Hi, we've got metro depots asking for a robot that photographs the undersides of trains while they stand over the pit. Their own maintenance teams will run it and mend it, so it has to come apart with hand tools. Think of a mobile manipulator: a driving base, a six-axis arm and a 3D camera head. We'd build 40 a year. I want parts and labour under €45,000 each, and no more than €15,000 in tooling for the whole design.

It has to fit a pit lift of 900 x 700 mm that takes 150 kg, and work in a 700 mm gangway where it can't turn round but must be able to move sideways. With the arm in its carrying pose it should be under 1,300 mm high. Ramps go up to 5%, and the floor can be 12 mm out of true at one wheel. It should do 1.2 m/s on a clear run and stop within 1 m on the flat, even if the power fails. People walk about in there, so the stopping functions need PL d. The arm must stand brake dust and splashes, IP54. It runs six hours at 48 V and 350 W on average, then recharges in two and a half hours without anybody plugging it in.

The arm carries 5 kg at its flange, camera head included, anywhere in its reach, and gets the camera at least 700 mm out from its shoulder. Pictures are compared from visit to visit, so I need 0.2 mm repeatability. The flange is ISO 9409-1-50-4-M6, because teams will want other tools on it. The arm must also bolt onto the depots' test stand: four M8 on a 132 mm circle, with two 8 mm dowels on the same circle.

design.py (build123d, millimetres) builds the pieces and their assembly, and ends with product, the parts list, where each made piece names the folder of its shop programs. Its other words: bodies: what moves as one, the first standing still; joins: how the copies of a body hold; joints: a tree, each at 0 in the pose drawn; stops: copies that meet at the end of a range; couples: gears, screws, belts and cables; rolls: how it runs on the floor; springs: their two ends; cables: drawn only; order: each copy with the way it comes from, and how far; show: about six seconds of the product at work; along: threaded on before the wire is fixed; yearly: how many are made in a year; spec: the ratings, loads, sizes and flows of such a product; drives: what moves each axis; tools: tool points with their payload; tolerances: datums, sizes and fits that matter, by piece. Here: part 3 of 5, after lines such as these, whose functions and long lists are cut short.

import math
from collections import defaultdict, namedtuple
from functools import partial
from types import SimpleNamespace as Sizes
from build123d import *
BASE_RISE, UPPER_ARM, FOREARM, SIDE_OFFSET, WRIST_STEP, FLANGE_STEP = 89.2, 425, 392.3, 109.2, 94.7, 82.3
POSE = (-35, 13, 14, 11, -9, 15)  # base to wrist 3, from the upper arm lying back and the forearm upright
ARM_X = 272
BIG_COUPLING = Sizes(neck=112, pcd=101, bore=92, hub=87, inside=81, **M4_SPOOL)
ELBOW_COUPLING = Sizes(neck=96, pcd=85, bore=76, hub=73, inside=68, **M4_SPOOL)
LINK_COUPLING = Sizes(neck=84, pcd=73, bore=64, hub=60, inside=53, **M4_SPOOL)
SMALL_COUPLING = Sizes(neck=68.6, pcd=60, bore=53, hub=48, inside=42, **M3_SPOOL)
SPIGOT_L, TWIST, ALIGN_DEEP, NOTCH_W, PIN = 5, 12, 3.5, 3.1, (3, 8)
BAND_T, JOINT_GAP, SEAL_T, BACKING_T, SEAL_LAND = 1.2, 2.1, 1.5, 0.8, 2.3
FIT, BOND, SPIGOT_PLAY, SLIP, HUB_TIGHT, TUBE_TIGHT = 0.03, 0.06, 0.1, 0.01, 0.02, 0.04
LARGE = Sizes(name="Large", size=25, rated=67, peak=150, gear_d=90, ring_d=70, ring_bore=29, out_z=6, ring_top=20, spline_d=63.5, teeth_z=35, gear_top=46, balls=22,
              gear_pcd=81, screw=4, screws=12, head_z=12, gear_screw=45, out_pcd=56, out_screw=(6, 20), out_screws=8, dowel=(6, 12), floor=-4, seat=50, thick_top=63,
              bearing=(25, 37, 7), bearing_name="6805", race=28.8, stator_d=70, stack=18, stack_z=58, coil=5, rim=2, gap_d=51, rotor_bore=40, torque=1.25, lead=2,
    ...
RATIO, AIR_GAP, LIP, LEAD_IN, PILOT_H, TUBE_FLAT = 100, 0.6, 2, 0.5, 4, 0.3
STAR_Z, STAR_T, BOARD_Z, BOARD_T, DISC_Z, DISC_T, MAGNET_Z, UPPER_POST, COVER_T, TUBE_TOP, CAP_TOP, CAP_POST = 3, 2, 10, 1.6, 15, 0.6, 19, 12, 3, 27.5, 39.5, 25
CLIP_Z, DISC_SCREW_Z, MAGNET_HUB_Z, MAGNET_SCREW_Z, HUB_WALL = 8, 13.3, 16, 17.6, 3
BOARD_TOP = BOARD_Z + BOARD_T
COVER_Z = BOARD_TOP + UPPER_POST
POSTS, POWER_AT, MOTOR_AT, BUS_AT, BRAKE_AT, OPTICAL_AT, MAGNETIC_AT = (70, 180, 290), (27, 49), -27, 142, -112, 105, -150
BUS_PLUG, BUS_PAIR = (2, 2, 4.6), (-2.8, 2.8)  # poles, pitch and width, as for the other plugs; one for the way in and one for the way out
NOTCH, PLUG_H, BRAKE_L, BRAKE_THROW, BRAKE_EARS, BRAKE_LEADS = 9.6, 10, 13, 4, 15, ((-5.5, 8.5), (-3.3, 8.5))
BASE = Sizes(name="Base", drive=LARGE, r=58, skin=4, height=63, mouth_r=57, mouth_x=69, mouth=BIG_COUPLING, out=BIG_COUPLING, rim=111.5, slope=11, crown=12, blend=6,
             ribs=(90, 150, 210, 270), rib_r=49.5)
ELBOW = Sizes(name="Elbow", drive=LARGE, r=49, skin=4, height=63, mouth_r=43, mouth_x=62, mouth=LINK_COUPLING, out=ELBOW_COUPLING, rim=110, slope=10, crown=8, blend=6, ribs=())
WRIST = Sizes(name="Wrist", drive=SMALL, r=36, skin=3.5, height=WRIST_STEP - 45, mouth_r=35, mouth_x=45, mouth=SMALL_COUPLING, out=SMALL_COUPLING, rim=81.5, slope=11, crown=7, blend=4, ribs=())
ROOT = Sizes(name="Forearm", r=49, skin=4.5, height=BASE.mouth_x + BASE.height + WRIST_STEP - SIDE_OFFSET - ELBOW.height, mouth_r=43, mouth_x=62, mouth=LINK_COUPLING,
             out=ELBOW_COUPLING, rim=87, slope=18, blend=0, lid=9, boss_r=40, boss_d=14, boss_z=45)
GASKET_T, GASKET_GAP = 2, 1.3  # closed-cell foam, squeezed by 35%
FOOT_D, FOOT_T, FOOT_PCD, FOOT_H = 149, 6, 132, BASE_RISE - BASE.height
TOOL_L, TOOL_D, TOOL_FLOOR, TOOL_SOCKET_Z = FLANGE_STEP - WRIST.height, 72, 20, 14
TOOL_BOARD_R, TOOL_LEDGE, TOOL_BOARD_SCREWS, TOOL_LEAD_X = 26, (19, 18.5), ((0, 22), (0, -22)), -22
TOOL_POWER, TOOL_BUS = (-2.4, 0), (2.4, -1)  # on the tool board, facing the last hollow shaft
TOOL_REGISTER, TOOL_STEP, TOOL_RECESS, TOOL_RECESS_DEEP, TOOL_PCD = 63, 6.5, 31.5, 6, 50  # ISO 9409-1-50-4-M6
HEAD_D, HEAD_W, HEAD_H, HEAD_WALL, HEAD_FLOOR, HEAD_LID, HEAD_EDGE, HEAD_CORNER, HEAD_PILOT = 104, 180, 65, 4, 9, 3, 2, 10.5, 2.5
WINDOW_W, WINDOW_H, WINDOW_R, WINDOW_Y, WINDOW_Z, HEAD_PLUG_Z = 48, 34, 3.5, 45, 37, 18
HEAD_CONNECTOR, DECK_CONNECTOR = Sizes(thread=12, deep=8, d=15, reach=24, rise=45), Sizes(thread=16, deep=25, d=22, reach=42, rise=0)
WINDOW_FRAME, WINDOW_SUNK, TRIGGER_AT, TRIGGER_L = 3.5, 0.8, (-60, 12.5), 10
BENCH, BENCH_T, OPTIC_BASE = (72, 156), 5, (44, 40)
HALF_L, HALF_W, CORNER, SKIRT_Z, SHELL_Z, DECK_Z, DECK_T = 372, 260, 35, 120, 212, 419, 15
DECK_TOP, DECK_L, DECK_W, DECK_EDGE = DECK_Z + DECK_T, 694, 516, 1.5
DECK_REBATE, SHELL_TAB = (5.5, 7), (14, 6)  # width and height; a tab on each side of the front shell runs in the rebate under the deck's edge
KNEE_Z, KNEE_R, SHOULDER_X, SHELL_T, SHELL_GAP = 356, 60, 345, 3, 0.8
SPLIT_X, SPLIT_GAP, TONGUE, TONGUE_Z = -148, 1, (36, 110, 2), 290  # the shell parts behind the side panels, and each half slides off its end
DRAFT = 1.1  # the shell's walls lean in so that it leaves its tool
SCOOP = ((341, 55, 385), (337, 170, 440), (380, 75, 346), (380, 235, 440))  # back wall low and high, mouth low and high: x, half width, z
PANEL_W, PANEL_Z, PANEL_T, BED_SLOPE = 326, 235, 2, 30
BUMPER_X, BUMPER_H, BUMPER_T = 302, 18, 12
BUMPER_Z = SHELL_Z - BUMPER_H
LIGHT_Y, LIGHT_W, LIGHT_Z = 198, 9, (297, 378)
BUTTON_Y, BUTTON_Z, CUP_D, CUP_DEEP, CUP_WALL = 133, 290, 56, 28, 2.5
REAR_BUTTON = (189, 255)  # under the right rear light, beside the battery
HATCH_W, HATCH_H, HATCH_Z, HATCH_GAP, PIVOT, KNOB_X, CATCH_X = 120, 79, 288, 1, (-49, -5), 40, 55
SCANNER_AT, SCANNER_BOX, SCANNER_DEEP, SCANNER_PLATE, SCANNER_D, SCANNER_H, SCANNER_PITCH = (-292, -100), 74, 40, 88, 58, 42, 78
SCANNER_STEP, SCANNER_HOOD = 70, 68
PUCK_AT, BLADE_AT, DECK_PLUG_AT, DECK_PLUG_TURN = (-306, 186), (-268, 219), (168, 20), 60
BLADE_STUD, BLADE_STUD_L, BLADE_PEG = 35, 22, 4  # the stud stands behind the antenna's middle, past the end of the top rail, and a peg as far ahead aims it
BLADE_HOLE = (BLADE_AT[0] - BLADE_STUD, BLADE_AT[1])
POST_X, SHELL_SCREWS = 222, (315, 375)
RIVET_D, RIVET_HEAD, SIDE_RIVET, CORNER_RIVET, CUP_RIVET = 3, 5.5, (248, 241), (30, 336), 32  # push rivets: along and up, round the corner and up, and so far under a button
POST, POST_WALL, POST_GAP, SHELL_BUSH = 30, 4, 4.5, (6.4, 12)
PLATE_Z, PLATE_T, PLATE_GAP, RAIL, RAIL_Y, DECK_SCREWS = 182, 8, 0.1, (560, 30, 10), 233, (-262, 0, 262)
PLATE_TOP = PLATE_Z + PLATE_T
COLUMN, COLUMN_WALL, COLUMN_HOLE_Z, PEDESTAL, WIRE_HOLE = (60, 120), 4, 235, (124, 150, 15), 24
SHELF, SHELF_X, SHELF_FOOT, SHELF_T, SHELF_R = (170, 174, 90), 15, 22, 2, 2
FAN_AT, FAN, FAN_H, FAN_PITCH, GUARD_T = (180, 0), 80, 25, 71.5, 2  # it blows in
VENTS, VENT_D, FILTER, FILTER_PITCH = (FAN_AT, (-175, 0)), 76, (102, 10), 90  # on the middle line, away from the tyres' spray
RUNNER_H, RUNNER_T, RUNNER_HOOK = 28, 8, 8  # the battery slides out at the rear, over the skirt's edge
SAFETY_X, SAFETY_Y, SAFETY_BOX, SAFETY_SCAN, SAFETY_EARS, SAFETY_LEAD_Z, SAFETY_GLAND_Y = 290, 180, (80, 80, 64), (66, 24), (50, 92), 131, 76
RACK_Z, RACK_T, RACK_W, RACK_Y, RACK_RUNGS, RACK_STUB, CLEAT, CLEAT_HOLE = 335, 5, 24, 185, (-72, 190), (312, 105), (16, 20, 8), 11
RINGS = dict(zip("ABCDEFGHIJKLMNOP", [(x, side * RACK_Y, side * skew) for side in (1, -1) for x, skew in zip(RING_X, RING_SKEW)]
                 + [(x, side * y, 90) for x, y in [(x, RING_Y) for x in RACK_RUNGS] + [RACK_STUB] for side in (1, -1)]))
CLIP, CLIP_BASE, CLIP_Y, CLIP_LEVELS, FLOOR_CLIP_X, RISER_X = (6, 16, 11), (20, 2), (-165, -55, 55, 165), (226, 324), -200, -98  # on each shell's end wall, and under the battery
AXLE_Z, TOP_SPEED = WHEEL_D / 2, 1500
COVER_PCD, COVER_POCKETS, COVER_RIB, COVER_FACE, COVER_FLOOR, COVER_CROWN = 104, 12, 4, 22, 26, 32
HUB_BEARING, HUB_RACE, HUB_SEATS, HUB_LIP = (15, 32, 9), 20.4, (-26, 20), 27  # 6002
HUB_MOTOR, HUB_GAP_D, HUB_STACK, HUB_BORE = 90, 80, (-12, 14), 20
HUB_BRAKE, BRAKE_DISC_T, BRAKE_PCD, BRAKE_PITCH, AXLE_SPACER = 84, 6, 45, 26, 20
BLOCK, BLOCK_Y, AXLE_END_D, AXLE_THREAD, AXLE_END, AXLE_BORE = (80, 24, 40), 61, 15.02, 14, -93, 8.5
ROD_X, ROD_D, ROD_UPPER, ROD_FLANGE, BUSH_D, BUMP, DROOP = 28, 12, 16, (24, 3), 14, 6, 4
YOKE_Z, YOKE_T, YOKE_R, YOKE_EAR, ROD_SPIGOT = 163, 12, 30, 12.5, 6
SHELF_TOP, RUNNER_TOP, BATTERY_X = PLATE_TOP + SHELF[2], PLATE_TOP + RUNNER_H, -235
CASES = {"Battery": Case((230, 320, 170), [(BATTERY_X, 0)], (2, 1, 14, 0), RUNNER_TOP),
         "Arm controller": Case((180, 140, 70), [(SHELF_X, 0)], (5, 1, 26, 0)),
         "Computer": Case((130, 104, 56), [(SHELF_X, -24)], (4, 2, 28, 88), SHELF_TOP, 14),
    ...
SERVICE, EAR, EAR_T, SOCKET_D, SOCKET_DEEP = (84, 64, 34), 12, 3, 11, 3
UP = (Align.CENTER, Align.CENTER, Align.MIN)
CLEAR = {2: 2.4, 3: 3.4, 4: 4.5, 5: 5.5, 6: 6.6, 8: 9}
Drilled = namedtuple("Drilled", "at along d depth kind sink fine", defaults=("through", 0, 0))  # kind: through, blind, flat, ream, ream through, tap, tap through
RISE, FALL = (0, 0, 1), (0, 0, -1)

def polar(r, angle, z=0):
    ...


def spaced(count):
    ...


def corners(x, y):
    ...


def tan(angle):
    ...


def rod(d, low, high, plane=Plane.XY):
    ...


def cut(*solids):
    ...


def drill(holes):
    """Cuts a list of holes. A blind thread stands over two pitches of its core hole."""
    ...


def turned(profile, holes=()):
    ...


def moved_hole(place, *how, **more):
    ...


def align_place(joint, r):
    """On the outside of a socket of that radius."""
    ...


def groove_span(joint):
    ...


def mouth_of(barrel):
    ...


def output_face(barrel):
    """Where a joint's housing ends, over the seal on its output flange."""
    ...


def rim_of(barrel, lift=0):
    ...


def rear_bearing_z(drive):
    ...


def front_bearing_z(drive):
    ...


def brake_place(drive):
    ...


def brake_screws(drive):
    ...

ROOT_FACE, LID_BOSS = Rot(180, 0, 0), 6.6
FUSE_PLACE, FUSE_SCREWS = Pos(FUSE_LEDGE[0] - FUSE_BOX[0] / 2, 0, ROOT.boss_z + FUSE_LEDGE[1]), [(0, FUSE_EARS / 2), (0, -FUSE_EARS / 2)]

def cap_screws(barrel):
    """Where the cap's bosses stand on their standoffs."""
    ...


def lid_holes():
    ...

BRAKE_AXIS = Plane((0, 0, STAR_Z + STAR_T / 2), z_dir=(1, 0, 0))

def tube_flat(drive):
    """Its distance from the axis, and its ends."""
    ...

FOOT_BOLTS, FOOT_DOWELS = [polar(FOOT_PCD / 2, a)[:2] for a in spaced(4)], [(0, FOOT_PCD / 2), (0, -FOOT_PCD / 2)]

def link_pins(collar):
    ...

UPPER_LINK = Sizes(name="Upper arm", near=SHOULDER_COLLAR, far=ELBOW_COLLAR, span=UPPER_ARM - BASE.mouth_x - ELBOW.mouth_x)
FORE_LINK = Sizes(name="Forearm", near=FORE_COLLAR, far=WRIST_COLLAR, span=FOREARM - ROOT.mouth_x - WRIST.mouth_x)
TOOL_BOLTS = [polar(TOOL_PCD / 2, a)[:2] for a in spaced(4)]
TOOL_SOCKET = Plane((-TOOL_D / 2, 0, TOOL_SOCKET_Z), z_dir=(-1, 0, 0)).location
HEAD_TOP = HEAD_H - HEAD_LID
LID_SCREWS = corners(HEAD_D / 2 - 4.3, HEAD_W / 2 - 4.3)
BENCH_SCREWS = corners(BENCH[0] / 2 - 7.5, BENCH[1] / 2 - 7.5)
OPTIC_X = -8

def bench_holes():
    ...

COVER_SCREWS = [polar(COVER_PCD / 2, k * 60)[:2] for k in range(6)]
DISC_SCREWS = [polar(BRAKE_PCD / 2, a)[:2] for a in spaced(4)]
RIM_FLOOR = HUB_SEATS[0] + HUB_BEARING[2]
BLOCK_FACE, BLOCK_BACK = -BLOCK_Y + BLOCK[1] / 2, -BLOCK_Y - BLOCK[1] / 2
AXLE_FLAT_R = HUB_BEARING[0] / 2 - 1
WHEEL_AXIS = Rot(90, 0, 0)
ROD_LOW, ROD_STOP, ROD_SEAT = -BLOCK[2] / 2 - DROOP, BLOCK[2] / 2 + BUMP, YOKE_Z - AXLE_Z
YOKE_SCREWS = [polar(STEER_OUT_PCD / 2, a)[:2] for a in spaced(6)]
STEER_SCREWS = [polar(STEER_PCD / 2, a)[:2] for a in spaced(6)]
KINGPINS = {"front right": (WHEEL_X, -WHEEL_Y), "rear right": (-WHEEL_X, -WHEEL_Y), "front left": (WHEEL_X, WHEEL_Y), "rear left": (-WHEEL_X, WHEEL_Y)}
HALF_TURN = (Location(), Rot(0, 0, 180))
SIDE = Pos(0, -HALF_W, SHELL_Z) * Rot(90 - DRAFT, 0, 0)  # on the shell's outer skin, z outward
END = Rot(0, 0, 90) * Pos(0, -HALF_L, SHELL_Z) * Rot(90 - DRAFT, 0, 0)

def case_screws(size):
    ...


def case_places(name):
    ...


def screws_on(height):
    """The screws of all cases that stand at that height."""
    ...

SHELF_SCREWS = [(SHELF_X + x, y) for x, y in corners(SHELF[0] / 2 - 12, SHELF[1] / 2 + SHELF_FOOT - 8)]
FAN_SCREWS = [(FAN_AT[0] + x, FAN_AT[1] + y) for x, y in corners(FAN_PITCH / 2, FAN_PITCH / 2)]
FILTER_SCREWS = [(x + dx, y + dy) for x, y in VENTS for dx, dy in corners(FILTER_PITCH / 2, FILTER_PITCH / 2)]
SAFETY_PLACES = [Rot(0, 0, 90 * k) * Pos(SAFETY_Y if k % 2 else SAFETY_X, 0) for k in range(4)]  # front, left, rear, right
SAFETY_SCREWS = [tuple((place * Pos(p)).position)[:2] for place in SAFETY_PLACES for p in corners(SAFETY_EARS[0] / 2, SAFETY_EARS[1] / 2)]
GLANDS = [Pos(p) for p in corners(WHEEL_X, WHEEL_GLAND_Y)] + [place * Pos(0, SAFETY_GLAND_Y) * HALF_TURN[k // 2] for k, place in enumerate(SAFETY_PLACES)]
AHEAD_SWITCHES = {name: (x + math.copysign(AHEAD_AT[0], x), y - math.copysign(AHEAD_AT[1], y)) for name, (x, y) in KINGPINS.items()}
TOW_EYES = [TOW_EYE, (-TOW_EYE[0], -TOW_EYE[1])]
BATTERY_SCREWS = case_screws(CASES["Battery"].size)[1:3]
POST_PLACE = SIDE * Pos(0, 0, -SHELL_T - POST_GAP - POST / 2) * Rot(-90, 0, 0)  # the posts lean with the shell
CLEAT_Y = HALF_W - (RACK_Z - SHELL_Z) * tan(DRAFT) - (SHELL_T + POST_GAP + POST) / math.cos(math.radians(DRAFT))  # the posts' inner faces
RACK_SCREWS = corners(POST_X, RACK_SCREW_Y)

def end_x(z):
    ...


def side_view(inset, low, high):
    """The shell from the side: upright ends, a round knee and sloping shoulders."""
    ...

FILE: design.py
def hull(inset, low, high):
    """The shell's solid form, so far inside its skin, with the beds of the panels and the scoop under the arm."""
    with BuildPart() as form:
        extrude(side_view(inset, low, high), amount=HALF_W + 10, both=True)
        for turn in HALF_TURN:
            split(bisect_by=Plane(turn * SIDE).offset(-inset), keep=Keep.BOTTOM)
        fillet([e for e in form.edges() if e.bounding_box().size.Z > 1], CORNER - inset)
        margins = [(0.8 + inset * tan(BED_SLOPE / 2) + out / tan(BED_SLOPE), out - PANEL_T - inset) for out in (0, 4)]
        bed = [Wire.make_polygon([(x * (PANEL_W / 2 + margin), y, z) for x, y in ((-1, PANEL_Z - SHELL_Z - margin), (1, PANEL_Z - SHELL_Z - margin), (1, 2 * SHELL_Z), (-1, 2 * SHELL_Z))])
               for margin, z in margins]
        grow = inset * tan(22.5)
        cut(*[turn * SIDE * Solid.make_loft(bed, ruled=True) for turn in HALF_TURN])
        scoop = [Wire.make_polygon([(x - inset, side * (y + grow), z - grow) for (x, y, z), side in ((a, -1), (a, 1), (b, 1), (b, -1))]) for a, b in (SCOOP[:2], SCOOP[2:])]
        cut(Solid.make_loft(scoop, ruled=True))
    return form.part


def light_slot(y, grow=0):
    """As seen from the end."""
    with BuildSketch() as slot:
        with Locations((y, sum(LIGHT_Z) / 2)):
            SlotOverall(LIGHT_Z[1] - LIGHT_Z[0] + 2 * grow, LIGHT_W + 2 * grow, rotation=90)
    return slot.face()


def button_spots(end):
    return [(-BUTTON_Y, BUTTON_Z), (BUTTON_Y, BUTTON_Z)] if end > 0 else [REAR_BUTTON]


def end_openings(end):
    with BuildSketch() as openings:
        with Locations(*button_spots(end)):
            Circle(CUP_D / 2)
        if end > 0:
            with Locations((0, HATCH_Z)):
                RectangleRounded(HATCH_W + 2 * HATCH_GAP, HATCH_H + 2 * HATCH_GAP, 4)
    return openings.faces()


def shell_screws(end):
    """End 1 is the arm's, end -1 the scanner's."""
    return [turn * SIDE * Pos(side * end * POST_X, z - SHELL_Z) for turn, side in zip(HALF_TURN, (1, -1)) for z in SHELL_SCREWS]


def shell_rivets(end):
    places = [HALF_TURN[end < 0] * END * Pos(y, z - CUP_RIVET - SHELL_Z) for y, z in button_spots(end)]
    if end > 0:
        (x, low), (angle, high) = SIDE_RIVET, CORNER_RIVET
        inset, (dx, dy, _) = HALF_L - end_x(high) + CORNER, polar(1, angle)
        for turn, side in zip(HALF_TURN, (-1, 1)):
            corner = Plane((HALF_L - inset, side * (HALF_W - inset), high), z_dir=(dx, side * dy, (dx + dy) * tan(DRAFT)))
            places += [turn * SIDE * Pos(-side * x, low - SHELL_Z), corner.offset(CORNER).location]
    return places


def shell_holes(end):
    return [moved_hole(p, SHELL_BUSH[0] + 0.1, SHELL_T + 0.1) for p in shell_screws(end)] + [moved_hole(p, RIVET_D, SHELL_T + 0.1) for p in shell_rivets(end)]


def make_shell(end):
    with BuildPart() as shell:
        add(hull(0, SHELL_Z + SHELL_GAP, DECK_Z - SHELL_GAP))
        cut(hull(SHELL_T, SHELL_Z - 5, DECK_Z + 5))
        split(bisect_by=Plane.YZ.offset(SPLIT_X + end * SPLIT_GAP / 2), keep=Keep.TOP if end > 0 else Keep.BOTTOM)
        cut(*[HALF_TURN[end < 0] * Solid.extrude(Plane.YZ.offset(HALF_L + 1) * opening, (-8, 0, 0)) for opening in end_openings(end)])
        cut(*[HALF_TURN[end < 0] * Solid.extrude(Plane.YZ.offset(HALF_L + 1) * light_slot(y), (-20, 0, 0)) for y in (LIGHT_Y, -LIGHT_Y)])
        if end > 0:
            with Locations(*[turn * SIDE * Pos(side * POST_X, DECK_Z - SHELL_GAP - SHELL_Z, -SHELL_T) for turn, side in zip(HALF_TURN, (1, -1))]):
                Box(SHELL_TAB[0], 2 * SHELL_TAB[1], SHELL_T, align=UP)
        drill(shell_holes(end))
    return shell.part


def make_front_shell():
    return make_shell(1)


def make_rear_shell():
    return make_shell(-1)


def shell_bush_profile():
    """Its sleeve takes the screw's force past the plastic, and its collar stands on the post."""
    (sleeve, collar), low = (d / 2 for d in SHELL_BUSH), -SHELL_T - POST_GAP
    return [(CLEAR[4] / 2, low), (collar, low, 1), (collar, -SHELL_T), (sleeve, -SHELL_T), (sleeve, 0, 0.2), (CLEAR[4] / 2, 0)]


def make_shell_bush():
    return turned(shell_bush_profile())


def make_push_rivet():
    shank = RIVET_D / 2 + 0.05
    return turned([(0, -2 * SHELL_T), (shank, -2 * SHELL_T, 0.4), (shank, 0), (RIVET_HEAD / 2, 0), (RIVET_HEAD / 2, 1.2, 0.8), (0, 1.2)])


def make_shell_tongue():
    """With the side panel it forms the groove that the rear shell slides into."""
    with BuildPart() as tongue:
        with BuildSketch():
            RectangleRounded(*TONGUE[:2], 8, align=(Align.CENTER, Align.MIN))
        extrude(amount=TONGUE[2])
    return tongue.part


def make_side_panel():
    with BuildPart() as panel:
        Box(PANEL_W, DECK_Z - SHELL_GAP - PANEL_Z, PANEL_T, align=(Align.CENTER, Align.MIN, Align.MIN))
    return panel.part


def make_light_lens():
    """A bar in the shell's slot, on a flange that is bonded behind it."""
    layer = lambda out, inner: (side_view(out, SHELL_Z, DECK_Z) - side_view(inner, SHELL_Z - 1, DECK_Z + 1)).faces().sort_by(Axis.X)[-1]
    with BuildPart() as lens:
        for out, inner, grow in ((-0.4, SHELL_T + 1, -0.25), (SHELL_T + 0.1, SHELL_T + 2.5, 4.5)):
            add(Solid.extrude(Pos(0, -15) * layer(out, inner), (0, 30, 0)) & Solid.extrude(Plane.YZ.offset(HALF_L + 1) * light_slot(0, grow), (-30, 0, 0)))
    return lens.part


def make_led_strip():
    with BuildPart() as strip:
        Box(10, 42, 4, align=(Align.CENTER, Align.CENTER, Align.MAX))
    return strip.part


def make_button_cup():
    r = CUP_D / 2 - 0.3
    return turned([(11.15, -CUP_DEEP - CUP_WALL), (r, -CUP_DEEP - CUP_WALL, 1), (r, -SHELL_T - 2.5), (r + 7, -SHELL_T - 2.5), (r + 7, -SHELL_T - 0.1), (r, -SHELL_T - 0.1), (r, 0),
                   (r - CUP_WALL, 0, 1), (r - CUP_WALL, -CUP_DEEP), (11.15, -CUP_DEEP)], [Drilled((0, -CUP_RIVET, -SHELL_T), FALL, RIVET_D + 0.2, 3)])


def make_stop_button_body():
    return turned([(0, -13), (11, -13), (11, 0), (14.75, 0), (14.75, 11, 1), (9.2, 11), (9.2, 5), (0, 5)])


def make_stop_button_head():
    """It stands 11 out of the shell, and 6 when latched: enough for a palm to strike it and for fingers to turn it free."""
    with BuildPart() as head:
        add(rod(40, 20, 39))
        fillet(head.edges().group_by(Axis.Z)[-1], 4)
        add(rod(18.3, 10, 20))
    return head.part


def make_stop_button_contacts():
    with BuildPart() as contacts:
        with Locations((0, 0, -19)):
            Box(29.5, 29.5, 6, align=UP)
        with Locations((0, 0, -47)):
            Box(20, 38, 28, align=UP)
            with GridLocations(10, 28, 2, 2):
                Cylinder(3.2, 6, mode=Mode.SUBTRACT)  # terminal screws
    return contacts.part


PIVOT_AXIS, HATCH_PIN_L = Plane((PIVOT[0], 0, PIVOT[1]), z_dir=(0, 1, 0)), 100


def make_hatch():
    with BuildPart() as hatch:
        with BuildSketch():
            RectangleRounded(HATCH_W, HATCH_H, 3)
        extrude(amount=-SHELL_T)
        add(rod(7, -HATCH_H / 2, HATCH_H / 2, PIVOT_AXIS))
        add(Solid.make_box(CATCH_X - 9 - PIVOT[0], HATCH_H, 2, Plane((PIVOT[0], -HATCH_H / 2, -SHELL_T - 2))))  # stiffens the leaf
        add(Pos(KNOB_X, 0) * rod(9, -9, -SHELL_T))
        cut(rod(2.5, -HATCH_H, HATCH_H, PIVOT_AXIS), Pos(KNOB_X, 0) * rod(2.4, -9, 0), Pos(CATCH_X, 0) * rod(8.2, -SHELL_T, 0.8 - SHELL_T))
    return hatch.part


def make_hatch_frame():
    w, h, back = HATCH_W / 2, HATCH_H / 2 + 0.4, -SHELL_T
    with BuildPart() as frame:
        with BuildSketch(Plane.XY.offset(back)):
            RectangleRounded(HATCH_W + 26, HATCH_PIN_L, 4)
            Polygon((-w - 3, -h), (CATCH_X - 6, -h), (CATCH_X - 6, h), (-w - 3, h), align=None, mode=Mode.SUBTRACT)
        extrude(amount=-5)
        for y in (h, -HATCH_PIN_L / 2):  # lugs for the pin
            add(Solid.make_box(15, HATCH_PIN_L / 2 - h, 20 + back, Plane((PIVOT[0] - 5, y, -20))))
        add(Solid.make_box(12, 2 * h, 8, Plane((PIVOT[0] + PIVOT[1] + SHELL_T, -h, -20))))  # stops the hatch's tail when it stands open
        cut(rod(2.2, -HATCH_PIN_L, HATCH_PIN_L, PIVOT_AXIS), Pos(CATCH_X, 0) * rod(6.2, back - 3, back))
    return frame.part


def make_hatch_knob():
    return turned([(0, -8), (1.45, -8), (1.45, 0), (4, 0), (2.5, 4), (4.5, 8), (4.5, 11, 1), (0, 11)])


def make_safety_edge():
    with BuildPart() as edge:
        with BuildSketch(Plane.XY.offset(BUMPER_Z)):
            RectangleRounded(2 * (HALF_L + BUMPER_T), 2 * (HALF_W + BUMPER_T), CORNER + BUMPER_T)
        extrude(amount=BUMPER_H)
        fillet(edge.edges().filter_by(Axis.Z, reverse=True), 7)
        with BuildSketch():
            RectangleRounded(2 * HALF_L, 2 * HALF_W, CORNER)
        extrude(amount=DECK_Z, mode=Mode.SUBTRACT)
        split(bisect_by=Plane.YZ.offset(BUMPER_X))
    return edge.part


DECK_BOLTS = [(x, side * RAIL_Y) for side in (-1, 1) for x in DECK_SCREWS]
SCANNER_SCREWS = [(SCANNER_AT[0] + x, SCANNER_AT[1] + y) for x, y in corners(SCANNER_PITCH / 2, SCANNER_PITCH / 2)]


def deck_holes():
    top = lambda x, y, *how, **more: Drilled((x, y, DECK_T), FALL, *how, **more)
    return ([top(x, y, CLEAR[6], DECK_T, sink=13.44) for x, y in DECK_BOLTS] + [top(ARM_X + x, y, CLEAR[8], DECK_T) for x, y in FOOT_BOLTS]
            + [top(ARM_X + x, y, 8, 10, "ream") for x, y in FOOT_DOWELS] + [top(x, y, 4, 9.5, "tap") for x, y in SCANNER_SCREWS]
            + [top(*DECK_PLUG_AT, DECK_CONNECTOR.thread + 0.5, DECK_T), top(*PUCK_AT, 12, DECK_T, "tap through"), top(ARM_X, 0, WIRE_HOLE, DECK_T)]
            + [top(*BLADE_HOLE, 10.5, DECK_T), top(BLADE_AT[0] + BLADE_STUD, BLADE_AT[1], BLADE_PEG + 0.5, BLADE_PEG + 1, "blind")])


def make_deck():
    wide, high = DECK_REBATE
    with BuildPart() as deck:
        with BuildSketch():
            RectangleRounded(DECK_L - 2 * wide, DECK_W - 2 * wide, CORNER - wide)
        extrude(amount=high)
        with BuildSketch(Plane.XY.offset(high)):
            RectangleRounded(DECK_L, DECK_W, CORNER)
        extrude(amount=DECK_T - high)
        chamfer(deck.edges().group_by(Axis.Z)[-1], DECK_EDGE)
        with BuildSketch():
            with Locations(SCANNER_AT):
                RectangleRounded(SCANNER_BOX + 1, SCANNER_BOX + 1, 10)
        extrude(amount=DECK_T, mode=Mode.SUBTRACT)
        drill(deck_holes())
    return deck.part


def make_scanner():
    with BuildPart() as scanner:
        with BuildSketch():
            RectangleRounded(SCANNER_BOX, SCANNER_BOX, 10)
        extrude(amount=-SCANNER_DEEP)
        with BuildSketch():
            RectangleRounded(SCANNER_PLATE, SCANNER_PLATE, 5)
            with GridLocations(SCANNER_PITCH, SCANNER_PITCH, 2, 2):
                Circle(CLEAR[4] / 2, mode=Mode.SUBTRACT)
        extrude(amount=4)
        with BuildSketch(Plane.XY.offset(4)):
            RectangleRounded(SCANNER_STEP, SCANNER_STEP, 8)
        extrude(amount=4)
    return scanner.part


def make_scanner_window():
    return turned([(0, 8), (SCANNER_D / 2, 8), (SCANNER_D / 2 - 2, SCANNER_H + 4), (0, SCANNER_H + 4)])


def make_scanner_top():
    with BuildPart() as hood:
        with BuildSketch(Plane.XY.offset(SCANNER_H + 4)):
            RectangleRounded(SCANNER_HOOD, SCANNER_HOOD, 12)
        extrude(amount=4)
        chamfer(hood.edges().group_by(Axis.Z)[-1], 1.5)
    return hood.part


def make_puck_antenna():
    return turned([(0, -DECK_T), (6, -DECK_T), (6, 0), (22, 0), (22, 3), (15, 7), (0, 8)])


def make_blade_antenna():
    with BuildPart() as antenna:
        with BuildSketch():
            with Locations((BLADE_STUD, 0)):
                SlotOverall(110, 14)
        extrude(amount=5)
        add([rod(10, -BLADE_STUD_L, 0), Pos(2 * BLADE_STUD, 0) * rod(BLADE_PEG, -BLADE_PEG, 0)])
    return antenna.part


# ---------------------------------------------------------------- placing
PLACES, BODIES, JOINS, JOINTS, COUPLES, STOPS, SPRINGS, DRIVES, CABLES = defaultdict(list), defaultdict(list, chassis=[]), [], [], [], [], [], [], []
FLIP, WORLD = Rot(180, 0, 0), Location()
SCREW_NAMES, SCREWS = {"ISO4762": "Cap screw", "ISO7380": "Button screw", "ISO10642": "Countersunk screw", "ISO4026": "Set screw"}, {}


def point(frame, *at):
    return [round(v, 3) for v in (frame * Pos(*at)).position]


def way(frame, along=RISE):
    return [round(v, 6) for v in (frame * Pos(along)).position - frame.position]


def put(name, place, body="chassis", join=None):
    """Places a copy and gives its name; join: the copy that it is joined to, and how."""
    PLACES[name].append(place)
    copy = f"{name}-{len(PLACES[name])}"
    BODIES[body].append(copy)
    if join:
        JOINS.append([copy, *join])
    return copy


def first(*copies):
    return {"put": list(copies)}


def step(copies, frame=WORLD, along=RISE, travel=40):
    return {"put": [copies] if isinstance(copies, str) else list(copies), "from": way(frame, along), "travel": travel}


def group(name, steps, frame=WORLD, along=RISE, travel=40):
    return [{"group": name, "steps": steps}, step("@" + name, frame, along, travel)]


def screw_in(standard, d, length, places, body="chassis", travel=0, locked=False):
    """One step for each direction that these screws come from."""
    name, batches = f"{SCREW_NAMES[standard]} M{d}x{length}" + ", thread lock" * locked, defaultdict(list)
    SCREWS[name] = f"{standard} M{d}x{length}"
    for place in places:
        batches[tuple(way(place))].append(put(name, place, body))
    return [step(copies, WORLD, along, travel or length + 2) for along, copies in batches.items()]


def on(frame, spots, z=0, turn=WORLD):
    return [frame * Pos(p[0], p[1], z) * turn for p in spots]


def circle(d, count):
    return [polar(d / 2, a) for a in spaced(count)]


def hinge(name, fixed, moves, frame, along=RISE, span=None, **more):
    JOINTS.append({"name": name, "type": "hinge", "on": fixed, "moves": moves, "at": point(frame, 0, 0, 0), "axis": way(frame, along), **({"range": span} if span else {}), **more})


def preset(joint, socket, body):
    """A coupling's screws go into the socket's face first, and are left half a turn loose."""
    spots = [socket * Rot(0, 0, a) * Pos(joint.pcd / 2, 0, groove_span(joint)[0]) * Rot(0, 0, 30) for a in spaced(joint.screws)]
    return [step([put(f"Coupling screw M{joint.screw}x{joint.length}, thread lock", p, body) for p in spots], socket, RISE, joint.length)]


def couple(name, steps, joint, socket, r, body, band, side=1):
    """Builds a unit aside, and twists it on by its spool (side 1) or by its socket (-1). The band is opened rather than stretched on"""
    unit, twist = group(name, steps, socket, (0, 0, side), 15)
    twist["turn"] = {"at": point(socket, 0, 0, 0), "axis": way(socket), "angle": -side * TWIST}
    return [unit, twist, *screw_in("ISO4762", 3, joint.align, [socket * align_place(joint, r)], body, locked=True), {"put": [put(band, socket, body)], "in_place": "opened"}]


def pin_in(place, piece, body):
    """A pin whose outer end lies at that place."""
    return step(put("Clocking pin", place * Pos(0, 0, -PIN[1]), body, (piece, "press")), place, RISE, PIN[1] + 2)


def plug_place(drive, angle, offset=0):
    return Rot(0, 0, angle) * Pos(drive.plug_r + offset, 0, drive.wall + BOARD_TOP)

def arm_joint(name, barrel, frame, turn, body, output, housing_moves, angle):
    """A joint module, whose housing lies in frame; its output is turned against that. Gives the steps that build it."""
    drive, rotor, spin = barrel.drive, name + " rotor", frame * Rot(0, 0, 180)  # the rotor's flats look over the low side of the rim, where a key reaches
    size, out, wall, motor = drive.name, frame * Rot(0, 0, turn), frame * Pos(0, 0, drive.wall), frame * Pos(0, 0, drive.stack_z)
    housing = put(f"{barrel.name} housing", frame, body)
    stator = [put(f"{size} stator", motor, body, (housing, "glue")), put(f"{size} windings", motor, body)]
    shaft = put(f"{size} rotor shaft", spin, rotor)
    magnets = put(f"{size} rotor", motor, rotor, (shaft, "glue"))
    front, rear = ([put(f"{size} bearing inner ring", frame * Pos(0, 0, z), rotor, (shaft, "press")), put(f"{size} bearing outer ring", frame * Pos(0, 0, z), body)]
                   for z in (front_bearing_z(drive), rear_bearing_z(drive)))
    steps = [first(housing), step(stator, frame, FALL, 85)]
    shield = [step(put(f"{size} wave washer", frame * Pos(0, 0, drive.gear_top + 1), body), frame, FALL, 40), step(put(f"{size} bearing shield", frame, body), frame, FALL, 45)]
    # The shield goes in with the rotor, and guides it past the stator and into the rear bearing's seat
    steps += group(rotor, [first(shaft), step(magnets, frame, FALL, 70), step(front, frame, FALL, 45), step(rear, frame, RISE, 30), *shield], frame, FALL, 110)
    reducer = [put(f"{size} {part}", place, carrier) for part, place, carrier in (("wave generator", spin, rotor), ("flexspline", out, output), ("circular spline", frame, body),
                                                                                  ("output bearing outer ring", frame, body), ("output bearing inner ring", out, output))]
    JOINS.append([reducer[0], shaft, "glue"])
    steps += [step(reducer, frame, FALL, 50)] + screw_in("ISO4762", drive.screw, drive.gear_screw, on(frame, circle(drive.gear_pcd, drive.screws), drive.head_z, FLIP), body, locked=True)
    steps.append(step(put(f"{size} shaft seal", out, output, (reducer[4], "press")), frame, FALL, 25))
    flange = put(f"{barrel.name} output flange", out, output)
    tube = put(f"{size} wire tube", spin, output, (flange, "press"))
    dowel = put("Flange dowel" if drive is LARGE else "Clocking pin", out * Pos(drive.out_pcd / 2, 0, drive.out_z - drive.dowel[1] / 2), output, (flange, "press"))
    seals = [step(put(f"{barrel.name} {part}", out * Pos(0, 0, z), output), frame, RISE, 15) for part, z in (("seal backing", barrel.out.top), ("seal", output_face(barrel) - SEAL_T))]
    steps += group(name + " output", [first(flange), *seals, step(dowel, frame, RISE, 15), step(tube, frame, RISE, 20),
                                      step(put(f"{size} tube liner", out, output, (tube, "glue")), frame, RISE, 130)], frame, FALL, 130)
    steps += screw_in("ISO4762", *drive.out_screw, on(out, circle(drive.out_pcd, drive.out_screws), drive.floor, FLIP), output, locked=True)

    brake = frame * brake_place(drive)
    solenoid = [put("Brake solenoid", brake, body), put("Brake pin", brake, name + " brake")]
    slip = [put(f"{size} friction ring", wall * Pos(0, 0, -LIP), rotor), put(f"{size} brake star", wall * Pos(0, 0, STAR_Z), name + " star"), put(f"{size} slip spring", wall, rotor)]
    steps += [step(copy, frame) for copy in slip] + [{"put": [put(f"{size} retaining ring", wall, rotor)], "in_place": "wound"}, step(solenoid, frame)]
    steps += screw_in("ISO4762", 2, 6, [frame * p * Pos(0, 0, 2) for p in brake_screws(drive)], body, locked=True)
    posts, seat = [polar(drive.post_r, a) for a in POSTS], wall * Pos(0, 0, BOARD_TOP)
    steps.append(step([put("Board standoff", p, body) for p in on(wall, posts)], frame))
    board = put(f"{size} joint board", wall * Pos(0, 0, BOARD_Z), body)
    plugs = [put(f"{size} {kind} connector", frame * plug_place(drive, a), body, (board, "solder")) for kind, a in (("power", POWER_AT[0]), ("power", POWER_AT[1]), ("motor", MOTOR_AT))]
    plugs += [put("Bus connector", frame * plug_place(drive, BUS_AT, offset), body, (board, "solder")) for offset in BUS_PAIR]
    plugs.append(put("Output encoder reader", seat * Rot(0, 0, MAGNETIC_AT) * Pos(drive.disc_r, 0), body, (board, "solder")))
    reader, hubs = seat * Rot(0, 0, OPTICAL_AT) * Pos(drive.disc_r, 0), spin * Pos(0, 0, drive.wall)
    fork = {"put": [put("Motor encoder reader", reader, body, (board, "solder"))], "path": [way(reader, (3.5, 0, 0)), way(reader, (0, 0, 30))]}
    steps += group(name + " board", [first(board), step(plugs, frame, RISE, 15), step(put(f"{size} motor encoder disc", hubs, rotor), frame, RISE, 15), fork], frame)  # the disc rides in its reader's fork
    (grub,) = screw_in("ISO4026", 3, 3, [hubs * Pos((drive.end_d - FIT) / 2 - drive.flat + 3, 0, DISC_SCREW_Z) * Rot(0, 90, 0)], rotor, locked=True)
    steps += [{"put": grub["put"], "path": [way(hubs, (drive.disc_r - drive.end_d / 2 + 2, 0, 0)), way(hubs, (0, 0, 30))]}, step(put(f"{size} output encoder ring", hubs, output), frame)]
    steps += screw_in("ISO4026", 2, 3, [hubs * Pos(tube_flat(drive)[0] + 3, 0, MAGNET_SCREW_Z) * Rot(0, 90, 0)], output, barrel.r, True)
    plate, steady = put(f"{size} cover plate", wall * Pos(0, 0, COVER_Z), body), wall * Pos(0, 0, COVER_Z + COVER_T - drive.steady[2])
    rings = [put(f"{size} tube bearing inner ring", steady, output), put(f"{size} tube bearing outer ring", steady, body, (plate, "glue"))]
    steps += [step([put("Plate standoff", p, body) for p in on(seat, posts)], frame)] + group(name + " plate", [first(plate), step(rings, frame, RISE, 10)], frame)
    if barrel.ribs:
        steps += screw_in("ISO7380", 3, 8, on(wall, posts, COVER_Z + COVER_T), body)
        steps.append(step([put("Cap standoff", p, body) for p in on(frame, cap_screws(barrel), drive.wall)], frame))
    steps += [step(put(f"{barrel.name} gasket", frame * rim_of(barrel), body), frame), step(put(f"{barrel.name} cap", frame, body), frame)]
    steps += screw_in("ISO4762", 3, 8 if barrel.ribs else 10, [frame * Pos(x, y, z + 2.5) for x, y, z in cap_screws(barrel)], body)

    hinge(name, *((output, body) if housing_moves else (body, output)), frame, span=[-360 - angle, 360 - angle])
    hinge(rotor, body, rotor, frame)
    hinge(name + " star", rotor, name + " star", frame, holds_by=slip[:0:-1])
    JOINTS.append({"name": name + " brake", "type": "slide", "on": body, "moves": name + " brake", "at": point(brake, *BRAKE_AXIS.origin), "axis": way(brake, (-1, 0, 0)),
                   "range": [0, BRAKE_THROW], "holds_by": solenoid})
    COUPLES.append({"follows": rotor, "drive": name, "ratio": RATIO if housing_moves else -RATIO, "between": reducer[:2], "unit": True})
    DRIVES.append({"joint": name, "by": [stator[0], magnets], "rated": drive.rated, "peak": drive.peak, "speed": 180, "brake": True})
    return steps


def bonded_link(link, start, body):
    """A tube with a collar bonded and pinned on each end."""
    end = start * Pos(0, 0, link.span) * FLIP
    near = put(f"{link.near.name} collar", start, body)
    tube = put(f"{link.name} tube", start, body, (near, "glue"))
    far = put(f"{link.far.name} collar", end, body, (tube, "glue"))
    steps = [first(near), step(tube, start), step(far, start)]
    for collar, frame, copy in ((link.near, start, near), (link.far, end, far)):
        steps += [pin_in(frame * p * Pos(0, 0, -0.1), copy, body) for p in link_pins(collar)]
    return steps


Q1, Q2, Q3, Q4, Q5, Q6 = POSE
FOOT = Pos(ARM_X, 0, DECK_TOP)
J1 = FOOT * Pos(0, 0, FOOT_H) * Rot(0, 0, Q1 - 90)
J2 = J1 * mouth_of(BASE) * Rot(0, 0, -90 - Q2)
J3 = J2 * Pos(UPPER_ARM, 0, BASE.height - ELBOW.height) * Rot(0, 0, 180)
FOREARM_ROOT = J3 * Rot(0, 0, 90 - Q3) * FLIP
J4 = FOREARM_ROOT * Pos(FOREARM, 0, ROOT.height - WRIST.height) * Rot(0, 0, 180)
J5 = J4 * Rot(0, 0, 90 + Q4) * mouth_of(WRIST).inverse()
J6 = J5 * Rot(0, 0, 90 + Q5) * mouth_of(WRIST).inverse()
TOOL = J6 * FLIP * Rot(0, 0, Q6)
HEAD, TOOL_BOARD_PLACE = TOOL * Pos(0, 0, TOOL_L - HEAD_PILOT), TOOL * Pos(0, 0, TOOL_LEDGE[1]) * FLIP
UPPER_START, FORE_START = J2 * mouth_of(BASE), FOREARM_ROOT * mouth_of(ROOT)
TIES = (("Upper arm cable tie", UPPER_START, "upper arm", ((52, 125), (254, 125))), ("Forearm cable tie", FORE_START, "forearm", ((52, 120), (254, 150))))  # along the link, and round it


def build_arm():
    mouth, elbow, root, fuse, lid = J1 * mouth_of(BASE), J3 * mouth_of(ELBOW), FOREARM_ROOT * ROOT_FACE, FOREARM_ROOT * FUSE_PLACE, FOREARM_ROOT * rim_of(ROOT)
    steps = arm_joint("base", BASE, J1, 90 - Q1, "shoulder", "chassis", True, Q1) + preset(BIG_COUPLING, mouth, "shoulder")
    unit = arm_joint("shoulder", BASE, J2, 90 + Q2, "upper arm", "shoulder", True, -Q2) + preset(BIG_COUPLING, UPPER_START, "upper arm")
    steps += couple("shoulder joint", unit, BIG_COUPLING, mouth, BASE.mouth_r, "shoulder", "Base band")
    steps += couple("upper link", bonded_link(UPPER_LINK, UPPER_START, "upper arm"), BIG_COUPLING, UPPER_START, BASE.mouth_r, "upper arm", "Base band")
    unit = arm_joint("elbow", ELBOW, J3, 90 - Q3, "upper arm", "forearm", False, -Q3) + preset(LINK_COUPLING, elbow, "upper arm")
    steps += couple("elbow joint", unit, LINK_COUPLING, elbow, ELBOW.mouth_r, "upper arm", "Elbow link band", -1)
    unit = [first(put("Forearm housing", FOREARM_ROOT, "forearm")), step(put("Wrist fuse holder", fuse, "forearm"), fuse, RISE, 60)] + screw_in("ISO4762", 3, 8, on(fuse, FUSE_SCREWS, 2.5), "forearm", 60, True)
    unit += preset(ELBOW_COUPLING, root, "forearm") + preset(LINK_COUPLING, FORE_START, "forearm")
    steps += couple("forearm root", unit, ELBOW_COUPLING, root, ROOT.r, "forearm", "Elbow band", -1)
    steps += couple("fore link", bonded_link(FORE_LINK, FORE_START, "forearm"), LINK_COUPLING, FORE_START, ROOT.mouth_r, "forearm", "Forearm link band")
    steps += [step(put("Forearm gasket", lid, "forearm"), lid), step(put("Forearm cap", lid * Pos(0, 0, GASKET_GAP), "forearm"), lid)]
    steps += screw_in("ISO4762", 3, 10, on(lid, lid_holes(), GASKET_GAP + 3), "forearm")
    for name, frame, turn, body, output, angle in (("wrist 1", J4, 90 + Q4, "forearm", "wrist 1 link", Q4), ("wrist 2", J5, 90 + Q5, "wrist 1 link", "wrist 2 link", Q5),
                                                   ("wrist 3", J6, -Q6, "wrist 2 link", "tool", -Q6)):
        unit = arm_joint(name, WRIST, frame, turn, body, output, False, angle) + preset(SMALL_COUPLING, frame * mouth_of(WRIST), body)
        steps += couple(name + " joint", unit, SMALL_COUPLING, frame * mouth_of(WRIST), WRIST.mouth_r, body, "Wrist band", -1)
    ledge = TOOL_BOARD_PLACE
    board = put("Tool board", ledge, "tool")
    plugs = [put(name, ledge * Pos(*at, BOARD_T) * Rot(0, 0, 90), "tool", (board, "solder")) for name, at in (("Small power connector", TOOL_POWER), ("Bus connector", TOOL_BUS))]
    unit = [first(put("Tool flange", TOOL, "tool")), *group("tool port", [first(board), *[step(plug, ledge, RISE, 15) for plug in plugs]], ledge), step(put("Tool socket", TOOL * TOOL_SOCKET, "tool"), TOOL * TOOL_SOCKET, RISE, 10)]
    unit += screw_in("ISO7380", 3, 8, on(ledge, TOOL_BOARD_SCREWS, BOARD_T), "tool") + preset(SMALL_COUPLING, TOOL * ROOT_FACE, "tool")
    return steps + couple("tool end", unit, SMALL_COUPLING, TOOL * ROOT_FACE, TOOL_D / 2, "tool", "Wrist band", -1)


BENCH_PLACE = HEAD * Pos(0, 0, HEAD_FLOOR)
HEAD_PLUG = HEAD * Plane((HEAD_D / 2, 0, HEAD_PLUG_Z), x_dir=FALL, z_dir=(1, 0, 0)).location * Rot(0, 0, -15)


def build_head():
    pin = put("Flange dowel", TOOL * Pos(TOOL_PCD / 2, 0, TOOL_L - 6), "tool", ("Tool flange-1", "press"))
    body = put("Head body", HEAD, "tool")
    panes = [put("Head window", HEAD * Pos(HEAD_D / 2 - HEAD_WALL, y, WINDOW_Z) * Rot(0, -90, 0) * Rot(0, 0, 90), "tool", (body, "glue")) for y in (WINDOW_Y, -WINDOW_Y)]
    steps = [step(pin, HEAD, RISE, 10), step(body, HEAD, RISE, 12), {"put": panes, "path": [way(HEAD, (-3, 0, 0)), way(HEAD, (0, 0, 60))]}]
    steps += screw_in("ISO4762", 6, 16, on(BENCH_PLACE, TOOL_BOLTS), "tool", locked=True)
    optics = [put(name, BENCH_PLACE * Pos(OPTIC_X, y, BENCH_T), "tool") for name, y in (("Camera", -WINDOW_Y), ("Pattern projector", WINDOW_Y))]
    bench = [first(put("Optical bench", BENCH_PLACE, "tool")), step(optics, HEAD)] + screw_in("ISO10642", 3, 10, on(BENCH_PLACE, [h.at for h in bench_holes()], 0.09, FLIP), "tool")
    steps += group("optics", bench, HEAD, RISE, 60) + screw_in("ISO4762", 4, 12, on(BENCH_PLACE, BENCH_SCREWS, BENCH_T), "tool")
    plugs = [put("Head connector", HEAD_PLUG, "tool"), put("Trigger connector", HEAD * Pos(HEAD_D / 2, *TRIGGER_AT) * Rot(0, 90, 0), "tool")]
    nut = {"put": [put("Head connector nut", HEAD * Pos(HEAD_D / 2 - HEAD_WALL, 0, HEAD_PLUG_Z) * Rot(0, -90, 30), "tool")], "path": [way(HEAD, (-6, 0, 0)), way(HEAD, (0, 0, 60))]}
    steps += [step(plugs, HEAD_PLUG, RISE, 10), nut, step(put("Head lid", HEAD * Pos(0, 0, HEAD_TOP), "tool"), HEAD)]
    return steps + screw_in("ISO10642", 3, 8, on(HEAD, LID_SCREWS, HEAD_H), "tool")


def corner_frame(x, y):
    return Pos(x, y, AXLE_Z) * Rot(0, 0, 180 if y > 0 else 0)


def wheel_module(name, x, y):
    king, (steering, slider, wheel) = corner_frame(x, y), (f"{name} {part}" for part in ("steering", "suspension", "wheel"))
    hub, top, under = king * WHEEL_AXIS, king * Pos(0, 0, PLATE_TOP - AXLE_Z), king * Pos(0, 0, ROD_SEAT)
    actuator, guides = [put("Steering actuator", top), put("Steering actuator output", top, steering)], [(ROD_X, BLOCK_Y), (-ROD_X, BLOCK_Y)]
    steps = [{"put": actuator, "path": [[0, 0, 45], [0, math.copysign(100, y), 0]]}] + screw_in("ISO4762", 4, 16, on(top, STEER_SCREWS, -PLATE_T, FLIP), locked=True)
    rods = [put("Guide rod", p, steering) for p in on(king, guides)]
    fork = [first(put("Steering yoke", under, steering)), step(rods, along=FALL)] + screw_in("ISO10642", 6, 16, on(under, guides, YOKE_T), steering, locked=True)
    fork += screw_in("ISO4762", 5, 10, [Pos(*AHEAD_SWITCHES[name], YOKE_Z + YOKE_T)], steering, locked=True)
    steps += group(name + " fork", fork, along=FALL) + screw_in("ISO4762", 4, 16, on(under, YOKE_SCREWS, 4.5, FLIP), steering, locked=True)
    springs = [put("Suspension spring", p, steering) for p in on(king, guides, BLOCK[2] / 2)]
    SPRINGS.extend({"copy": copy, "from": [slider, point(king, *p, BLOCK[2] / 2)], "to": [steering, point(under, *p, -ROD_FLANGE[1])]} for copy, p in zip(springs, guides))

    rim, axle, block = put("Wheel rim", hub, wheel), put("Wheel axle", hub, slider), put("Axle block", king, slider)
    magnets, tyre = put("Hub motor rotor", hub, wheel, (rim, "glue")), put("Tyre", hub, wheel, (rim, "glue"))
    stator = [put("Hub motor stator", hub, slider, (axle, "glue")), put("Hub motor windings", hub * Pos(0, 0, HUB_STACK[0]), slider)]
    cover = put("Wheel cover", hub, wheel)
    inboard, outboard = ([put("Wheel bearing inner ring", hub * Pos(0, 0, z), slider), put("Wheel bearing outer ring", hub * Pos(0, 0, z), wheel, (seat, "press"))] for z, seat in zip(HUB_SEATS, (rim, cover)))
    build = [first(rim), step(inboard, hub, RISE, 50), step([put("Wheel brake disc", hub, wheel), put("Wheel brake", hub, slider)], hub, FALL)]
    build += screw_in("ISO10642", 4, 16, on(hub, DISC_SCREWS, RIM_FLOOR - 0.22), wheel, locked=True) + [step(magnets, hub), step(tyre, hub, RISE, 60)]
    build += group(name + " axle", [first(axle), step(stator, hub, RISE, 50)], hub, RISE, 120) + group(name + " cover", [first(cover), step(outboard, hub, FALL, 15)], hub)
    build += screw_in("ISO7380", 4, 12, on(hub, COVER_SCREWS, COVER_FLOOR), wheel, locked=True) + [step(put("Hub plug", hub, wheel, (cover, "glue")), hub)]
    build.append(step(put("Axle spacer", hub * Pos(0, 0, BLOCK_FACE), slider), hub, FALL, 65))
    bushes = [put("Guide bush", p, slider, (block, "press")) for p in on(king, guides)]
    build += group(name + " block", [first(block), step(bushes, travel=45)], hub, FALL, 45)
    build += screw_in("ISO4762", 4, 30, on(hub, corners(BRAKE_PITCH / 2, BRAKE_PITCH / 2), BLOCK_BACK, FLIP), slider, locked=True)
    build += [step(put("Axle nut", hub * Pos(0, 0, BLOCK_BACK) * FLIP, slider), hub, FALL)] + screw_in("ISO4026", 6, 12, [king * Pos(0, BLOCK_Y, AXLE_FLAT_R + 12)], slider, locked=True)
    washers = [put("Rebound washer", p, steering) for p in on(king, guides, ROD_LOW, FLIP)]
    steps += [step(springs, along=FALL, travel=115)] + group(name + " wheel unit", build, along=FALL, travel=110) + [step(washers, along=FALL)]
    steps += screw_in("ISO4762", 6, 12, on(king, guides, ROD_LOW - 1.6, FLIP), steering, locked=True)

    hinge(steering, "chassis", steering, king, span=[-90, 90])
    JOINTS.append({"name": slider, "type": "slide", "on": steering, "moves": slider, "at": point(king, 0, BLOCK_Y, 0), "axis": list(RISE), "range": [-DROOP, BUMP]})
    STOPS.extend([{"joint": slider, "at": BUMP, "between": [bushes[0], rods[0]]}, {"joint": slider, "at": -DROOP, "between": [block, washers[0]]}])
    hinge(wheel, slider, wheel, Pos(x, y, AXLE_Z), (0, 1, 0))
    DRIVES.extend([{"joint": steering, "by": actuator, "rated": 24, "peak": 54, "speed": 180},
                   {"joint": wheel, "by": [stator[0], magnets], "rated": 5, "peak": 14, "speed": round(math.degrees(TOP_SPEED / AXLE_Z)), "brake": True}])
    return steps


SERVICE_PLACE = Plane((ARM_X + COLUMN[0] / 2, 0, HATCH_Z), x_dir=(0, 1, 0), z_dir=(1, 0, 0)).location
COLUMN_GLAND = Plane((ARM_X - COLUMN[0] / 2, 0, COLUMN_HOLE_Z), x_dir=(0, 1, 0), z_dir=(1, 0, 0)).location
REAR_EDGE_Y = 55


def ring_place(letter):
    x, y, heading = RINGS[letter]
    return Pos(x, y, RACK_Z + RACK_T) * Rot(0, 0, heading)


def build_chassis():
    plate = put("Chassis plate", Pos(0, 0, PLATE_Z))
    posts = [put("Frame post", turn * Pos(x, 0) * POST_PLACE, join=(plate, "weld")) for turn in HALF_TURN for x in (POST_X, -POST_X)]
    rails = [put("Top rail", turn * Pos(0, -RAIL_Y, DECK_Z - RAIL[2])) for turn in HALF_TURN]
    skirts = [put("Skirt", turn, join=(plate, "weld")) for turn in HALF_TURN]
    JOINS.extend([[rails[k // 2], post, "weld"] for k, post in enumerate(posts)] + [[*skirts, "weld"]])
    column = put("Pedestal column", Pos(ARM_X, 0, PLATE_TOP), join=(plate, "weld"))
    runners = [put("Battery runner", Pos(BATTERY_X, y + RUNNER_T / 2, PLATE_TOP) * Rot(90, 0, 0), join=(plate, "weld")) for _, y in BATTERY_SCREWS]
    cleats = [put("Rack cleat", turn * Pos(x, -CLEAT_Y, RACK_Z - CLEAT[2]), join=(posts[2 * side + end], "weld")) for side, turn in enumerate(HALF_TURN) for end, x in enumerate((POST_X, -POST_X))]
    steps = [first(plate), step(skirts[0], along=FALL, travel=40), step(skirts[1], along=FALL, travel=40), step(posts + runners + [column]),
             step(cleats[:2], along=(0, 1, 0)), step(cleats[2:], along=(0, -1, 0)),
             step(rails + [put("Pedestal plate", Pos(ARM_X, 0, DECK_Z - PEDESTAL[2]), join=(column, "weld"))])]
    under = Pos(0, 0, PLATE_Z)
    steps.append(step([put("Cable gland", under * p) for p in GLANDS] + [put("Tow eye", p) for p in on(under, TOW_EYES, 0, FLIP)], along=FALL, travel=20))
    steps.append(step([put("Air filter", p) for p in on(under, VENTS, 0, FLIP)] + [put("Safety laser scanner", place * under * FLIP) for place in SAFETY_PLACES], along=FALL))
    steps += screw_in("ISO4762", 4, 10, on(under, FILTER_SCREWS + SAFETY_SCREWS, -EAR_T, FLIP))
    steps.append(step([put("Cable clip", Pos(FLOOR_CLIP_X, y, PLATE_TOP), join=(plate, "glue")) for y in (REAR_EDGE_Y, 3 - SAFETY_GLAND_Y)]))
    for name, (x, y) in KINGPINS.items():
        steps += wheel_module(name, x, y)
    steps += [step([put(name, p) for p in on(WORLD, AHEAD_SWITCHES.values(), z)], travel=50) for name, z in (("Straight-ahead switch", PLATE_Z), ("Switch nut", PLATE_TOP))]
    for height in (PLATE_TOP, SHELF_TOP):
        if height == SHELF_TOP:
            shelf = put("Computer shelf", Pos(SHELF_X, 0, PLATE_TOP))
            nuts = [put("Clinch nut", p, join=(shelf, "press")) for p in on(WORLD, screws_on(SHELF_TOP), SHELF_TOP - SHELF_T, FLIP)]
            steps += group("shelf", [first(shelf), step(nuts, along=FALL, travel=5)], travel=100) + screw_in("ISO4762", 4, 8, on(WORLD, SHELF_SCREWS, PLATE_TOP + SHELF_T))
        for name, case in CASES.items():
            for place in case_places(name) if case.level == height else []:
                y = place.position.Y
                path = [[0, 0, 35], [0, math.copysign(100, y), 0]] if abs(y) + case.size[1] / 2 > RAIL_Y - RAIL[1] / 2 else [[0, 0, 240]]  # from the side, under the rail
                unit, (screws,) = put(name, place), screw_in("ISO4762", 4, 10 if height == PLATE_TOP else 8, on(place, case_screws(case.size), EAR_T))
                steps += [{"put": [unit], "path": path}, {"put": screws["put"], "path": path}]
    (screws,) = screw_in("ISO4762", 4, 35, on(WORLD, FAN_SCREWS, PLATE_TOP + FAN_H + GUARD_T))
    for parts in ([put("Fan", Pos(*FAN_AT, PLATE_TOP))], [put("Fan guard", Pos(*FAN_AT, PLATE_TOP + FAN_H))], screws["put"]):
        steps.append({"put": parts, "path": [[0, 0, 120], [-20, 0, 0], [0, 0, 130]]})  # past the pedestal plate
    steps += [step(put("Service panel", SERVICE_PLACE), SERVICE_PLACE)] + screw_in("ISO4762", 4, 8, on(SERVICE_PLACE, case_screws(SERVICE), EAR_T))
    steps.append({"put": [put("Column gland", COLUMN_GLAND)], "path": [[-12, 0, 0], [0, 0, 100], [-32, 0, 0], [0, 0, 130]]})
    rack = [first(put("Harness rack", Pos(0, 0, RACK_Z))), step([put("Cable ring", ring_place(letter)) for letter in RINGS])]
    rack += screw_in("ISO7380", 5, 10, on(WORLD, RINGS.values(), RACK_Z, FLIP), locked=True)
    return steps + group("rack", rack, travel=100) + screw_in("ISO4762", 5, 12, on(WORLD, RACK_SCREWS, RACK_Z + RACK_T), travel=90, locked=True)


HATCH_PLACE = END * Pos(0, HATCH_Z - SHELL_Z)
BUTTONS = [HALF_TURN[end < 0] * END * Pos(y, z - SHELL_Z, -CUP_DEEP) for end in (1, -1) for y, z in button_spots(end)]
LAMPS = [turn * END * Pos(y, LIGHT_Z[0] + 23 - SHELL_Z, -SHELL_T - 2.5) for turn in HALF_TURN for y in (-LIGHT_Y, LIGHT_Y)]
DECK_PLUG = Pos(*DECK_PLUG_AT, DECK_TOP) * Rot(0, 0, DECK_PLUG_TURN)


def shell_clips(end):
    return [HALF_TURN[end < 0] * END * Pos(y, CLIP_LEVELS[end < 0] - SHELL_Z, -SHELL_T) * FLIP for y in CLIP_Y]


def dress_shell(shell, end, lamps, buttons):
    """Lights, clips, stop buttons, rivets and bushes, which both halves have."""
    turn = HALF_TURN[end < 0]
    lenses = [put("Light lens", turn * Pos(0, y), join=(shell, "glue")) for y in (-LIGHT_Y, LIGHT_Y)]
    steps = [first(shell), step(lenses, turn, (-1, 0, 0), 20), step([put("LED strip", place, join=(lens, "glue")) for place, lens in zip(lamps, lenses)], turn * END, FALL, 10),
             step([put("Cable clip", place, join=(shell, "glue")) for place in shell_clips(end)], turn * END, FALL, 10)]
    for k in buttons:
        floor, name = BUTTONS[k], f"stop button {k + 1}"
        cup = put("Button cup", floor * Pos(0, 0, CUP_DEEP), join=(shell, "glue"))
        button = [put("Emergency stop button", floor), put("Emergency stop button head", floor, name)]
        JOINTS.append({"name": name, "type": "slide", "on": "chassis", "moves": name, "at": point(floor, 0, 0, 39), "axis": way(floor, FALL), "range": [0, 5], "holds_by": button})
        steps += [step(cup, floor, FALL, 15), step(button, floor, RISE, 55), step(put("Emergency stop button nut", floor * Pos(0, 0, -CUP_WALL) * FLIP), floor, FALL, 15),
                  step(put("Emergency stop button contacts", floor), floor, FALL, 15)]
    steps += [step(put("Push rivet", place, join=(shell, "press")), place, RISE, 8) for place in shell_rivets(end)]
    return steps + [step(put("Shell bush", place, join=(shell, "glue")), place, FALL, 8) for place in shell_screws(end)]
